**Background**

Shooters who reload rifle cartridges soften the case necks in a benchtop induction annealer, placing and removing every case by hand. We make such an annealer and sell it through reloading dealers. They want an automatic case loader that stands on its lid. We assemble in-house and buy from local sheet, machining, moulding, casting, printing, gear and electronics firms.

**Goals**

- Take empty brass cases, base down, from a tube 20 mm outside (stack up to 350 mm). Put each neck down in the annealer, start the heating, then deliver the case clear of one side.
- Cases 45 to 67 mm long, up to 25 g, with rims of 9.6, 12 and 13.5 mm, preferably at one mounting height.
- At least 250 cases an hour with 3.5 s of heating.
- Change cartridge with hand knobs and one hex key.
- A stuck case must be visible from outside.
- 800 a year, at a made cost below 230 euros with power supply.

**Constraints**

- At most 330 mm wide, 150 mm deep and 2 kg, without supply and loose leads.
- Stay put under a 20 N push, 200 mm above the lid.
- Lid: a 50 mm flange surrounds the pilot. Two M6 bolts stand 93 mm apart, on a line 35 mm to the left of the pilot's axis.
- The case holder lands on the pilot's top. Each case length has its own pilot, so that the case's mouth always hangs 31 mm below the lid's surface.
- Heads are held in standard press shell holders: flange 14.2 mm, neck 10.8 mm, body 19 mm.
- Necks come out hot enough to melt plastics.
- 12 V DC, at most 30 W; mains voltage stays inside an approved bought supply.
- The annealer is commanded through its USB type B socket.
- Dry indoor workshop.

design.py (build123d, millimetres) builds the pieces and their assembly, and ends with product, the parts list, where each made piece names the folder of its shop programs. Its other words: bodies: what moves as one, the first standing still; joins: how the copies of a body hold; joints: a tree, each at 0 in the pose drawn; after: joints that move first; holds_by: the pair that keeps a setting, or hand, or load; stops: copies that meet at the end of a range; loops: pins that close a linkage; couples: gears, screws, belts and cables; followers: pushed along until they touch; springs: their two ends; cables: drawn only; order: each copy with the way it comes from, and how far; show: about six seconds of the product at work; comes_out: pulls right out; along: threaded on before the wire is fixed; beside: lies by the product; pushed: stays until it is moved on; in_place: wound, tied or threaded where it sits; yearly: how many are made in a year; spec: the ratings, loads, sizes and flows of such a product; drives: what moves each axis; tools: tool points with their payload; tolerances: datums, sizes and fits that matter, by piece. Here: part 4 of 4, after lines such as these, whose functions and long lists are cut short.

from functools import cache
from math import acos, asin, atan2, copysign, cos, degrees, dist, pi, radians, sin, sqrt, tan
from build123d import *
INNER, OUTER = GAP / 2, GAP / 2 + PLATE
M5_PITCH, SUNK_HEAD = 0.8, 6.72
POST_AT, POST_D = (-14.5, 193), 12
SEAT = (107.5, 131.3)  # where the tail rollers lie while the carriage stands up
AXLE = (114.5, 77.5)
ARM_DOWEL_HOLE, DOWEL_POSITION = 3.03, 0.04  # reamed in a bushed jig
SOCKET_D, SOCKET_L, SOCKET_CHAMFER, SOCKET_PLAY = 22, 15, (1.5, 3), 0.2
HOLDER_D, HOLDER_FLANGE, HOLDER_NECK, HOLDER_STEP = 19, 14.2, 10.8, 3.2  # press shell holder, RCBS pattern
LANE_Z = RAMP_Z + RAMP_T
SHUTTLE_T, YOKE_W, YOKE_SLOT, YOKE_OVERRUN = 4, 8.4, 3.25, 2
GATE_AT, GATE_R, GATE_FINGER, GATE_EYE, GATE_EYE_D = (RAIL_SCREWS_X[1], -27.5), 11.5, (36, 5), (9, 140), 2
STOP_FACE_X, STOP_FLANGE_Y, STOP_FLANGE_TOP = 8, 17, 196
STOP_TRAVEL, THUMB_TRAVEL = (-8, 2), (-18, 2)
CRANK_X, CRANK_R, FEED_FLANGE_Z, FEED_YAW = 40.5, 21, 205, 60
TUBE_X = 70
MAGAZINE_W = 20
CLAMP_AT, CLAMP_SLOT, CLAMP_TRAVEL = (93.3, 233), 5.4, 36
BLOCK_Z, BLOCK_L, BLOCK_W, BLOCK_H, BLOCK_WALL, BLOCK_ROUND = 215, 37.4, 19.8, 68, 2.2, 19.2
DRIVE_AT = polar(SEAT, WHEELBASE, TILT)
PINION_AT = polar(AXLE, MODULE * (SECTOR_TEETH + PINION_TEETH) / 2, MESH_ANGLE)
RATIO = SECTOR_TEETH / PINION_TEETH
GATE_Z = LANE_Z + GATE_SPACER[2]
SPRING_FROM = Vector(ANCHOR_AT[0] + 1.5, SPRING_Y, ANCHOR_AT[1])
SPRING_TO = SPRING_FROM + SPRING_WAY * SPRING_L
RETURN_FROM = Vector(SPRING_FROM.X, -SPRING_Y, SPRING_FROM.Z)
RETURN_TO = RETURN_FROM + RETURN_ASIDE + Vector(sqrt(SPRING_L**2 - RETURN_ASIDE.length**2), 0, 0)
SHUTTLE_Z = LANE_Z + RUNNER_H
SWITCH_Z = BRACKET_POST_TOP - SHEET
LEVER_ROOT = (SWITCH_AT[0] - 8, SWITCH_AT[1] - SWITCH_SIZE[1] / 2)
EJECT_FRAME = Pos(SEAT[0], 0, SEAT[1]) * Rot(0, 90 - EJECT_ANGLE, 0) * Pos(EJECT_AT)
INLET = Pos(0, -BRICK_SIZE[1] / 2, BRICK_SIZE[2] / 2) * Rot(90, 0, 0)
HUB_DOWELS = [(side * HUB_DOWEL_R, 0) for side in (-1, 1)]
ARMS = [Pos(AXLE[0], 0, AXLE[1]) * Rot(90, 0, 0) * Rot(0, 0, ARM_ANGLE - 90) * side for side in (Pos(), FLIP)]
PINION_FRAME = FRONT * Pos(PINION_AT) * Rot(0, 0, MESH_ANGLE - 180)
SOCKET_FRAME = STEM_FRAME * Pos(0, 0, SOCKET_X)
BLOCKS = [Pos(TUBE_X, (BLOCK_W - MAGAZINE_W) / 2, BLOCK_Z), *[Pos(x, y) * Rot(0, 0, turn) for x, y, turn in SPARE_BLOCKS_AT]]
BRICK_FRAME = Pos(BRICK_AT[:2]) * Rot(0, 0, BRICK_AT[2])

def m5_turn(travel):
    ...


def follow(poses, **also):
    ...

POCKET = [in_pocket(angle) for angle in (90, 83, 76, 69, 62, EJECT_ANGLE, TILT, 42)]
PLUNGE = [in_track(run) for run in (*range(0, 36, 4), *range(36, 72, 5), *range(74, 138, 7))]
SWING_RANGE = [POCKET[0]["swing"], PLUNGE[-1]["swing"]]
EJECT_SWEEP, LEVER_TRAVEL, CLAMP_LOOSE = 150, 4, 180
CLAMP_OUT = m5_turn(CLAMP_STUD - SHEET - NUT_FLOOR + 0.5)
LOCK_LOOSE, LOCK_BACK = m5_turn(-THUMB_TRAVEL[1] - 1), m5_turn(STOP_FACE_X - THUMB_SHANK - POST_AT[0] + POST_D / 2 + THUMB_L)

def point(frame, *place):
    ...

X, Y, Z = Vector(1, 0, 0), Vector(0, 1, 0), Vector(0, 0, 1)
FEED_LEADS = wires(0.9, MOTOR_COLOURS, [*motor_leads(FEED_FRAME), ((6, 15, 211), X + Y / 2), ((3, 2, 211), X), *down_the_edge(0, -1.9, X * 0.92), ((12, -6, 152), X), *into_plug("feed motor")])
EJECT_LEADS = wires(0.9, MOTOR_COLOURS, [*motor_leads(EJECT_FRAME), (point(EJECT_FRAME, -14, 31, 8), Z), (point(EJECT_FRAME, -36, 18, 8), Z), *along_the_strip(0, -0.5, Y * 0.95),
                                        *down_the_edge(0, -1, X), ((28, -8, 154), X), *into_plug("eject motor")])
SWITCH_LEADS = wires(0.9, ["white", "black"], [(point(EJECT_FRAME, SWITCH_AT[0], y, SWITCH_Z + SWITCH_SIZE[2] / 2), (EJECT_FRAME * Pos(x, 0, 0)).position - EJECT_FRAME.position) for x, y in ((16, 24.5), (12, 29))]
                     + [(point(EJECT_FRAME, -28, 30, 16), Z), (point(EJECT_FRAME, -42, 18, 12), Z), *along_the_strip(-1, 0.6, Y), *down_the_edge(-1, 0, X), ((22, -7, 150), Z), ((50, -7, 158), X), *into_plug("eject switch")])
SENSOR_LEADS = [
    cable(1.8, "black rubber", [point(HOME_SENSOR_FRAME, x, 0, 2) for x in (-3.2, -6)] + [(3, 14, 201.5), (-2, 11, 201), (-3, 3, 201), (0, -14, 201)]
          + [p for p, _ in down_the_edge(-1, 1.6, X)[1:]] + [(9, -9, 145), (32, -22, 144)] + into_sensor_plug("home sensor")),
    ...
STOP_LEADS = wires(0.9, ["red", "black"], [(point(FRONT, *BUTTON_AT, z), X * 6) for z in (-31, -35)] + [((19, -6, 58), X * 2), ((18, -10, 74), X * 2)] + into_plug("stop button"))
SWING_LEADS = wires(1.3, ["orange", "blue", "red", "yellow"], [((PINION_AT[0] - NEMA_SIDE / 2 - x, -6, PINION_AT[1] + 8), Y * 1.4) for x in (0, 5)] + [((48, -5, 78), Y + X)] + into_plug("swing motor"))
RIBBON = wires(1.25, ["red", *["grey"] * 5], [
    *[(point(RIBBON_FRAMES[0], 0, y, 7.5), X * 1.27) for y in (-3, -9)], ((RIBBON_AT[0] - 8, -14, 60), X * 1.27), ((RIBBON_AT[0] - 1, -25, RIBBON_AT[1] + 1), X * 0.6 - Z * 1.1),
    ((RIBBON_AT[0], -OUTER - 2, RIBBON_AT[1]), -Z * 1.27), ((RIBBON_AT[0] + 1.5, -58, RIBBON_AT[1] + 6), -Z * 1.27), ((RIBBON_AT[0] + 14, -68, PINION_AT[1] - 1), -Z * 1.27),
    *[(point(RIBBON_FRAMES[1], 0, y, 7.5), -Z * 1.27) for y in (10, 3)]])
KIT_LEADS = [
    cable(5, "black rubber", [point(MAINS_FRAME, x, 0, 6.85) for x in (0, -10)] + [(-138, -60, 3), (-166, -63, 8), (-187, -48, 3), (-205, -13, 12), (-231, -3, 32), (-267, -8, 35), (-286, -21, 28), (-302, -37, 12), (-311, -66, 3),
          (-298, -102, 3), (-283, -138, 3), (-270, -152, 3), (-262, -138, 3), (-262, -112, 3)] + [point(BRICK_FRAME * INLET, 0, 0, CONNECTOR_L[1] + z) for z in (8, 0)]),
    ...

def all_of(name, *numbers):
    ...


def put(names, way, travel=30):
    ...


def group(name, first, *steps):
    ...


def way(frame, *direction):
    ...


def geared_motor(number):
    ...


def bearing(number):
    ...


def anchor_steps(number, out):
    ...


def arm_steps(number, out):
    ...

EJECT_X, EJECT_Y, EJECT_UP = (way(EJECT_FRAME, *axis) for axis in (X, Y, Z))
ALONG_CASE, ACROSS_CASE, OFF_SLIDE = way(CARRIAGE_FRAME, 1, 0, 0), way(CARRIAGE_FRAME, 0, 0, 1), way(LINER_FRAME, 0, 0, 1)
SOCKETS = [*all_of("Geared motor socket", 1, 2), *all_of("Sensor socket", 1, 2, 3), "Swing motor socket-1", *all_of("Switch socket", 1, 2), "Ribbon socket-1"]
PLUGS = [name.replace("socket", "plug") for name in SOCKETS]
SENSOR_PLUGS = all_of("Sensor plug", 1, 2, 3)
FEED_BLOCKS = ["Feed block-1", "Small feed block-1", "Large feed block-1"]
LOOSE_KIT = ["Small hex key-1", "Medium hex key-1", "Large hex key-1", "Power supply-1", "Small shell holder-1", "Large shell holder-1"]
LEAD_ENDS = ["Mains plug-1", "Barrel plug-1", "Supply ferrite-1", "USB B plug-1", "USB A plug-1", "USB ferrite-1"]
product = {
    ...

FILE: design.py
    # The arms' windows are wider than the drive rollers. "reach" keeps the rollers on the driving edge, though they lag it by up to
    # 8 degrees over the crest, and again once the holder has landed on the pilot
    # A case hangs plumb once its head is down at z = 80, so the pilot's top lies no higher than 80 less the case's length, and no lower than 11.
    # A longer case has a taller pilot: one mounting height serves cases of 45 to 57, and for those up to 69 the loader is packed up under its lugs.
    "joints": [
        {"name": "swing", "type": "hinge", "on": "frame", "moves": "arms", "at": [AXLE[0], 0, AXLE[1]], "axis": [0, 1, 0], "range": SWING_RANGE},
        {"name": "pinion", "type": "hinge", "on": "frame", "moves": "pinion", "at": [PINION_AT[0], -OUTER, PINION_AT[1]], "axis": [0, 1, 0]},
        {"name": "reach", "type": "slide", "on": "arms", "moves": "drive rollers", "at": [DRIVE_AT[0], 0, DRIVE_AT[1]], "axis": list(way(ARMS[0], 0, 1, 0)), "range": [-27, 6.5]},
        {"name": "tip", "type": "hinge", "on": "drive rollers", "moves": "carriage", "at": [DRIVE_AT[0], 0, DRIVE_AT[1]], "axis": [0, 1, 0], "range": [-30, 90]},
        {"name": "lead rollers", "type": "hinge", "on": "carriage", "moves": "lead rollers", "at": [DRIVE_AT[0], 0, DRIVE_AT[1]], "axis": [0, 1, 0]},
        {"name": "tail rollers", "type": "hinge", "on": "carriage", "moves": "tail rollers", "at": [SEAT[0], 0, SEAT[1]], "axis": [0, 1, 0]},
        {"name": "feed", "type": "hinge", "on": "frame", "moves": "crank", "at": [CRANK_X, 0, FEED_FLANGE_Z], "axis": [0, 0, -1], "range": [0, 180]},
        {"name": "eject", "type": "hinge", "on": "frame", "moves": "paddle", "at": list(EJECT_FRAME.position), "axis": list(-EJECT_UP), "range": [0, EJECT_SWEEP]},
        {"name": "switch lever", "type": "hinge", "on": "frame", "moves": "switch lever", "at": list(point(EJECT_FRAME, *LEVER_ROOT, SWITCH_Z)), "axis": list(-EJECT_UP), "range": [0, LEVER_TRAVEL]},
        {"name": "ramp screw", "type": "screw", "on": "frame", "moves": "ramp screw", "at": [POST_AT[0], 0, POST_AT[1]], "axis": [1, 0, 0], "pitch": M5_PITCH,
         "range": [m5_turn(travel) for travel in THUMB_TRAVEL], "after": {"lock": LOCK_LOOSE}},  # turned further back, it comes out
        {"name": "lock", "type": "screw", "on": "ramp screw", "moves": "lock knob", "at": [POST_AT[0], 0, POST_AT[1]], "axis": [1, 0, 0], "pitch": M5_PITCH, "range": [LOCK_BACK, 0]},
        {"name": "case stop", "type": "slide", "on": "frame", "moves": "case stop", "at": [STOP_FACE_X, 0, LANE_Z], "axis": [1, 0, 0], "range": list(STOP_TRAVEL)},
        {"name": "shuttle", "type": "slide", "on": "frame", "moves": "shuttle", "at": [CRANK_X, 0, LANE_Z], "axis": [1, 0, 0], "range": [0, 2 * CRANK_R]},
        {"name": "gate", "type": "hinge", "on": "frame", "moves": "gate", "at": [*GATE_AT, GATE_Z], "axis": [0, 0, 1], "range": [-40, 0]},
        {"name": "block", "type": "slide", "on": "frame", "moves": "feed block", "at": [TUBE_X, 0, BLOCK_Z], "axis": [0, 0, 1], "range": [0, CLAMP_TRAVEL],
         "after": {"clamp": CLAMP_LOOSE}, "holds_by": ["Clamp knob-1", "Magazine-1"]},
        {"name": "clamp", "type": "screw", "on": "feed block", "moves": "clamp knob", "at": [CLAMP_AT[0], -MAGAZINE_W / 2, CLAMP_AT[1]], "axis": [0, -1, 0], "pitch": M5_PITCH,
         "range": [0, CLAMP_OUT], "comes_out": True},
    ],
    "stops": [
        {"joint": "swing", "at": SWING_RANGE[0], "between": ["Holder socket-1", "Load stop screw-1"]},
        {"joint": "gate", "at": 0, "between": ["Gate-1", "Long rail screw-1"]},
        {"joint": "case stop", "at": STOP_TRAVEL[0], "between": ["Case stop-1", "Ramp bush-1"]},
        {"joint": "clamp", "at": 0, "between": ["Clamp knob-1", "Magazine-1"]},
        {"joint": "lock", "at": 0, "between": ["Lock knob-1", "Cross post-1"]},
        {"joint": "lock", "at": LOCK_BACK, "between": ["Lock knob-1", "Ramp screw knob-1"]},
    ],
    "loops": [{"type": "slot", "between": ["shuttle", "crank"], "at": [CRANK_X - CRANK_R, 0, SHUTTLE_Z + SHUTTLE_T / 2], "axis": [0, 0, 1], "along": [0, 1, 0]}],
    "couples": [{"follows": "pinion", "drive": "swing", "ratio": -RATIO, "between": ["Pinion-1", "Arm-1"]}],
    "followers": [
        # Weight holds both pairs of rollers on the track's lower wall, which sets reach and tip together
        {"joint": "reach", "between": ["Track roller-1", "Side plate-1"], "pushed": True},
        {"joint": "tip", "between": ["Track roller-3", "Side plate-1"], "pushed": True},
        {"joint": "case stop", "between": ["Case stop-1", "Ramp screw-1"], "toward": -1},
        {"joint": "gate", "between": ["Gate-1", "Runner-1"], "toward": 1},
        {"joint": "switch lever", "between": ["Home switch lever-1", "Paddle-1"], "toward": 1},
    ],
    "springs": [{"copy": "Gate spring-1", "from": ["frame", list(SPRING_FROM)], "to": ["gate", list(SPRING_TO)]},
                {"copy": "Stop spring-1", "from": ["frame", list(RETURN_FROM)], "to": ["case stop", list(RETURN_TO)]}],
    # The swing motor runs in 1/32 steps, at 1 A rms while it moves and 0.4 A while it stands, set by the controller's DAC: 2 W on average.
    # The swing takes 0.3 s to reach its speed, so that the case stays in the holder. To load, it creeps half a full step past the point where
    # the carriage meets the load stop: at 0.4 A that presses the socket on the screw with 1.8 N and takes up the play of teeth, window and rollers.
    # The encoder repeats every 90 degrees of arm; the arm's light sensor tells the upper turn from the lower one.
    # The controller ends the feed stroke to suit the case's rim: 180 degrees for the smallest. The shuttle goes back and brings the next case
    # to the gate while the carriage is away. The paddle sweeps only a carriage that stands at its angle, and is parked before the next case leaves.
    "drives": [
        {"joint": "swing", "by": ["Swing motor-1", "Swing motor shaft-1"], "rated": 0.55, "peak": 0.75, "speed": 110},
        {"joint": "feed", "by": ["Geared motor-1", "Geared motor shaft-1"], "rated": 0.035, "peak": 0.06, "speed": 45},
        {"joint": "eject", "by": ["Geared motor-2", "Geared motor shaft-2"], "rated": 0.035, "peak": 0.06, "speed": 75},
    ],
    "tools": [{"on": "Shell holder-1", "at": list(point(SOCKET_FRAME, 0, 0, SOCKET_L + 2 * HOLDER_STEP)), "payload_kg": 0.025}],
    # Supply: 12 V 3 A from the desktop supply, through the board's jack, fuse and diode; motor switch and stop button, in series, work a soft-starting MOSFET, which cuts all three drivers.
    # The controller reads the stop button too, and then ends the annealer's heating.
    #   12 V: swing motor, 2 x 1 A, a DRV8434 stepper driver, four wires; feed and eject motors, 0.12 A each, a DRV777 low-side driver and five wires each.
    #   3.3 V, 0.07 A, from the board's regulators: controller; encoder on the six-way ribbon (SPI); three light sensors on three-core
    #   leads; the ejector's home switch on two wires. The controller is the USB host and gives the port its 5 V:
    #   the lead's A plug goes into the board, its B plug into the annealer.
    "cables": [*FEED_LEADS, *EJECT_LEADS, *SWITCH_LEADS, *STOP_LEADS, *SENSOR_LEADS, *SWING_LEADS, *RIBBON, *KIT_LEADS],
    # Drive and tail pins, the socket nut, the drives' set screws, and the arm, gate, shuttle, paddle and ear screws go in with thread lock. The holder's
    # set screw goes in dry, and so do screws through acrylic, which would craze; the motor's are tightened to 0.15 N m.
    # The load stop is pushed to the left, against its screws, before their nuts are tightened.
    # The front plate lies in a nest that holds deck, bridge, shaft and carriage square until the rear plate is on.
    # Last, the load stop's screw is set and locked with the carriage upright, the socket's shim is picked and its nut locked, and the encoder is zeroed on the stop.
    "order": [
        {"put": ["Side plate-1"]},
        put(bearing(1), -Y), put(["Swing motor-1", "Swing motor shaft-1"], Y), put(all_of("Motor screw", 1, 2, 3, 4), -Y),
        put("Pinion-1", -Y), put("Pinion set screw-1", way(PINION_FRAME, 1, 0, 0), 10), put("Encoder magnet-1", -Y),
        put("Stop button-1", -Y), put("Stop button nut-1", Y),
        group("board", "Control board-1", put(SOCKETS, Y)),
        put(all_of("Board screw", 1, 2, 3, 4), -Y), put(all_of("Board spacer", 1, 2, 3, 4), Y), put("@board", Y), put("Lead clip-1", Y), put(all_of("Board nut", 1, 2, 3, 4), Y),
        *anchor_steps(1, -Y), put("Arm sensor screw-1", -Y), put("Light sensor-3", Y), put("Arm sensor nut-1", Y),
        put([*all_of("Spacer", 1, 2), "Cross post-1"], Y), put(all_of("Frame screw", 1, 2, 3), -Y),
        put("Base-1", Y), put(all_of("Base nut", 1, 2), Z, 15), put(all_of("Base screw", 1, 2), -Y),
        group("shuttle", "Runner-1", put("Shuttle-1", Z), put(all_of("Shuttle screw", 1, 2), Z)),
        group("ramp", "Ramp-1", put(all_of("Rail", 1, 2), Z), put(all_of("Rail screw", 1, 2) + all_of("Long rail screw", 1, 2), Z), put("Case stop-1", Z), put("@shuttle", X, 90),
              *[put(name, -Y, 40) for name in ("Gate spacer-1", "Gate-1", "Gate washer-1")], put("Gate post-1", Z), put("Gate screw-1", -Z)),
        group("stop screw", "Load stop screw-1", put("Load stop lock nut-1", X)),
        group("load stop", "Load stop-1", put("Load stop clinch nut-1", X), put("@stop screw", -X)),
        group("deck", "Deck-1", put("@ramp", Z), put(all_of("Ramp bush", 1, 2), Z), put(all_of("Bush screw", 1, 2), Z), put(all_of("Bush nut", 1, 2), -Z),
              put("@load stop", -Z), put(all_of("Rail nut", 1, 2), -Z)),
        put("@deck", Y, 80), put("Gate spring-1", Z),
        group("crank", "Crank-1", put("Crank pin-1", -Z)),
        group("magazine", "Magazine-1", put("Light sensor-2", Y), {"put": ["Sensor screw-1"], "path": [[0, -9, 0], [0, 0, -25]]}, put("Sensor nut-2", Y)),
        group("bridge", "Bridge-1", put("Light sensor-1", -Z), put("Home sensor screw-1", Z), put("Sensor nut-1", -Z),
              put(geared_motor(1), Z), put(all_of("Ear screw", 1, 2), Z), put(all_of("Ear nut", 1, 2), -Z), put("@crank", -Z), put("Crank set screw-1", X),
              put("Cable clip-1", Y), put("Clip screw-1", Z), put("Clip nut-1", -Z),
              put("@magazine", Z, 40), put(all_of("Magazine screw", 1, 2, 3, 4), Z), put(all_of("Magazine nut", 1, 2, 3, 4), -Z)),
        {"put": ["@bridge"], "path": [[0, 6, 0], [0, 0, 60]]},
        put([plug for plug in PLUGS if plug not in SENSOR_PLUGS], Y, 15), put(SENSOR_PLUGS, -X, 15), put("Shaft-1", Y, 40),
        group("socket", "Holder socket-1", put("Socket shim-1", -ALONG_CASE)),
        group("liner", "Slide liner-1", put(all_of("Liner stud", 1, 2), OFF_SLIDE)),
        group("carriage", "Carriage-1", put("@liner", OFF_SLIDE), put(all_of("Liner nut", 1, 2), -OFF_SLIDE),
              *[put(name, -ACROSS_CASE) for name in ("Socket washer-1", "Socket wave washer-1", "Socket nut-1")], put("@socket", ALONG_CASE),
              put("Counterweight-1", -ACROSS_CASE), put("Shell holder-1", -Y, 45), put("Holder set screw-1", -ACROSS_CASE),
              *[put(names, out) for k, out in ((1, -Y), (2, Y)) for names in (all_of("Track roller", k, k + 2), f"Drive roller-{k}", [f"Drive pin-{k}", f"Tail pin-{k}"], f"Pin cap-{k}")]),
        put("@carriage", Y, 90),
        group("switch", "Switch plate-1", put(["Home switch-1", "Home switch lever-1"], EJECT_UP), put(all_of("Switch screw", 1, 2), EJECT_UP), put(all_of("Switch nut", 1, 2), -EJECT_UP)),
        group("ejector", "Ejector bracket-1", put(geared_motor(2), EJECT_UP, 40), put(all_of("Ear screw", 3, 4), EJECT_UP), put(all_of("Ear nut", 3, 4), -EJECT_UP),
              put("@switch", -EJECT_Y, 40), put("Switch plate screw-1", EJECT_UP), put("Switch plate nut-1", -EJECT_UP, 8),
              put("Ejector hub-1", -EJECT_UP), put("Ejector set screw-1", -EJECT_X), put("Paddle-1", -EJECT_Y), put(all_of("Paddle screw", 1, 2), -EJECT_UP)),
        group("rear plate", "Side plate-2", put(bearing(2), Y), put("Plate lining-1", -Y), *anchor_steps(2, Y), put("Stop spring-1", X), put("Chute-1", -Y), put(all_of("Chute screw", 1, 2), Y), put(all_of("Chute nut", 1, 2), -Y),
              put("@ejector", -Y), put(all_of("Bracket screw", 1, 2, 3), Y), {"put": all_of("Bracket nut", 1, 2, 3), "path": [[0, -6, 0], list(EJECT_UP * -20)]}),
        put("@rear plate", Y, 60), put(all_of("Frame screw", 4, 5, 6), Y), put(all_of("Base nut", 3, 4), -Z, 15), put(all_of("Base screw", 3, 4), Y), put(all_of("Lug pad", 1, 2), -Z),
        *arm_steps(1, -Y), *arm_steps(2, Y),
        group("guard", "Guard-1", put("Encoder-1", Y, 12), put(all_of("Encoder screw", 1, 2), -Y)),
        put("@guard", -Y), put(all_of("Guard screw", 1, 2), -Y), put(all_of("Guard nut", 1, 2), Y, 10), put("Ribbon plug-2", -Y),
        {"group": "ramp screw", "steps": [{"put": ["Ramp screw-1", "Ramp screw knob-1"]}, put("Lock knob-1", X, 50)]}, put("@ramp screw", -X, 40),
        group("block 1", "Feed block-1", put("Block nut-1", Y)), put("@block 1", Z, 80), {"put": ["Clamp knob-1"], "path": [[0, -9, 0], [0, 0, 20], [0, -20, 0]]},
        {"put": ["Cable tie-1"], "in_place": "tied"},
        *[step for k, tube in ((2, "Small drop tube-1"), (3, "Large drop tube-1"))
          for step in (group(f"block {k}", FEED_BLOCKS[k - 1], put(f"Block nut-{k}", way(BLOCKS[k - 1], 0, 1, 0)), put(tube, Z)), put(f"@block {k}", Z))],
        put(LOOSE_KIT + LEAD_ENDS, Z), put("Mains connector-1", way(BRICK_FRAME * INLET, 0, 0, 1)),
    ],
    "show": [
        *follow(POCKET[5::-1]), {"move": {"feed": 180}, "seconds": 0.8}, *follow(POCKET[1:] + PLUNGE), {"move": {"feed": 0}, "seconds": 0.8},
        *follow(PLUNGE[-2::-1] + POCKET[:4:-1]), {"move": {"eject": EJECT_SWEEP}, "seconds": 0.6}, {"move": {"eject": 0}, "seconds": 0.5}, *follow(POCKET[6:7]),
    ],
    "tolerances": {name: {"features": [{"at": [*place, 1], "position": DOWEL_POSITION} for place in HUB_DOWELS]} for name in ("Arm", "Arm hub")},
    "beside": [*FEED_BLOCKS[1:], *all_of("Block nut", 2, 3), "Small drop tube-1", "Large drop tube-1", *LOOSE_KIT, "Mains connector-1"],
    "spec": {"grams": 1675, "volts": 12, "watts": 30, "mates": [["Side plate-1", "NEMA 17"]],
             "work": [{"drive": "feed", "by": "motor", "out": "shuttle", "travel": 2 * CRANK_R, "newtons": 1.6, "rated": 35}]},
}
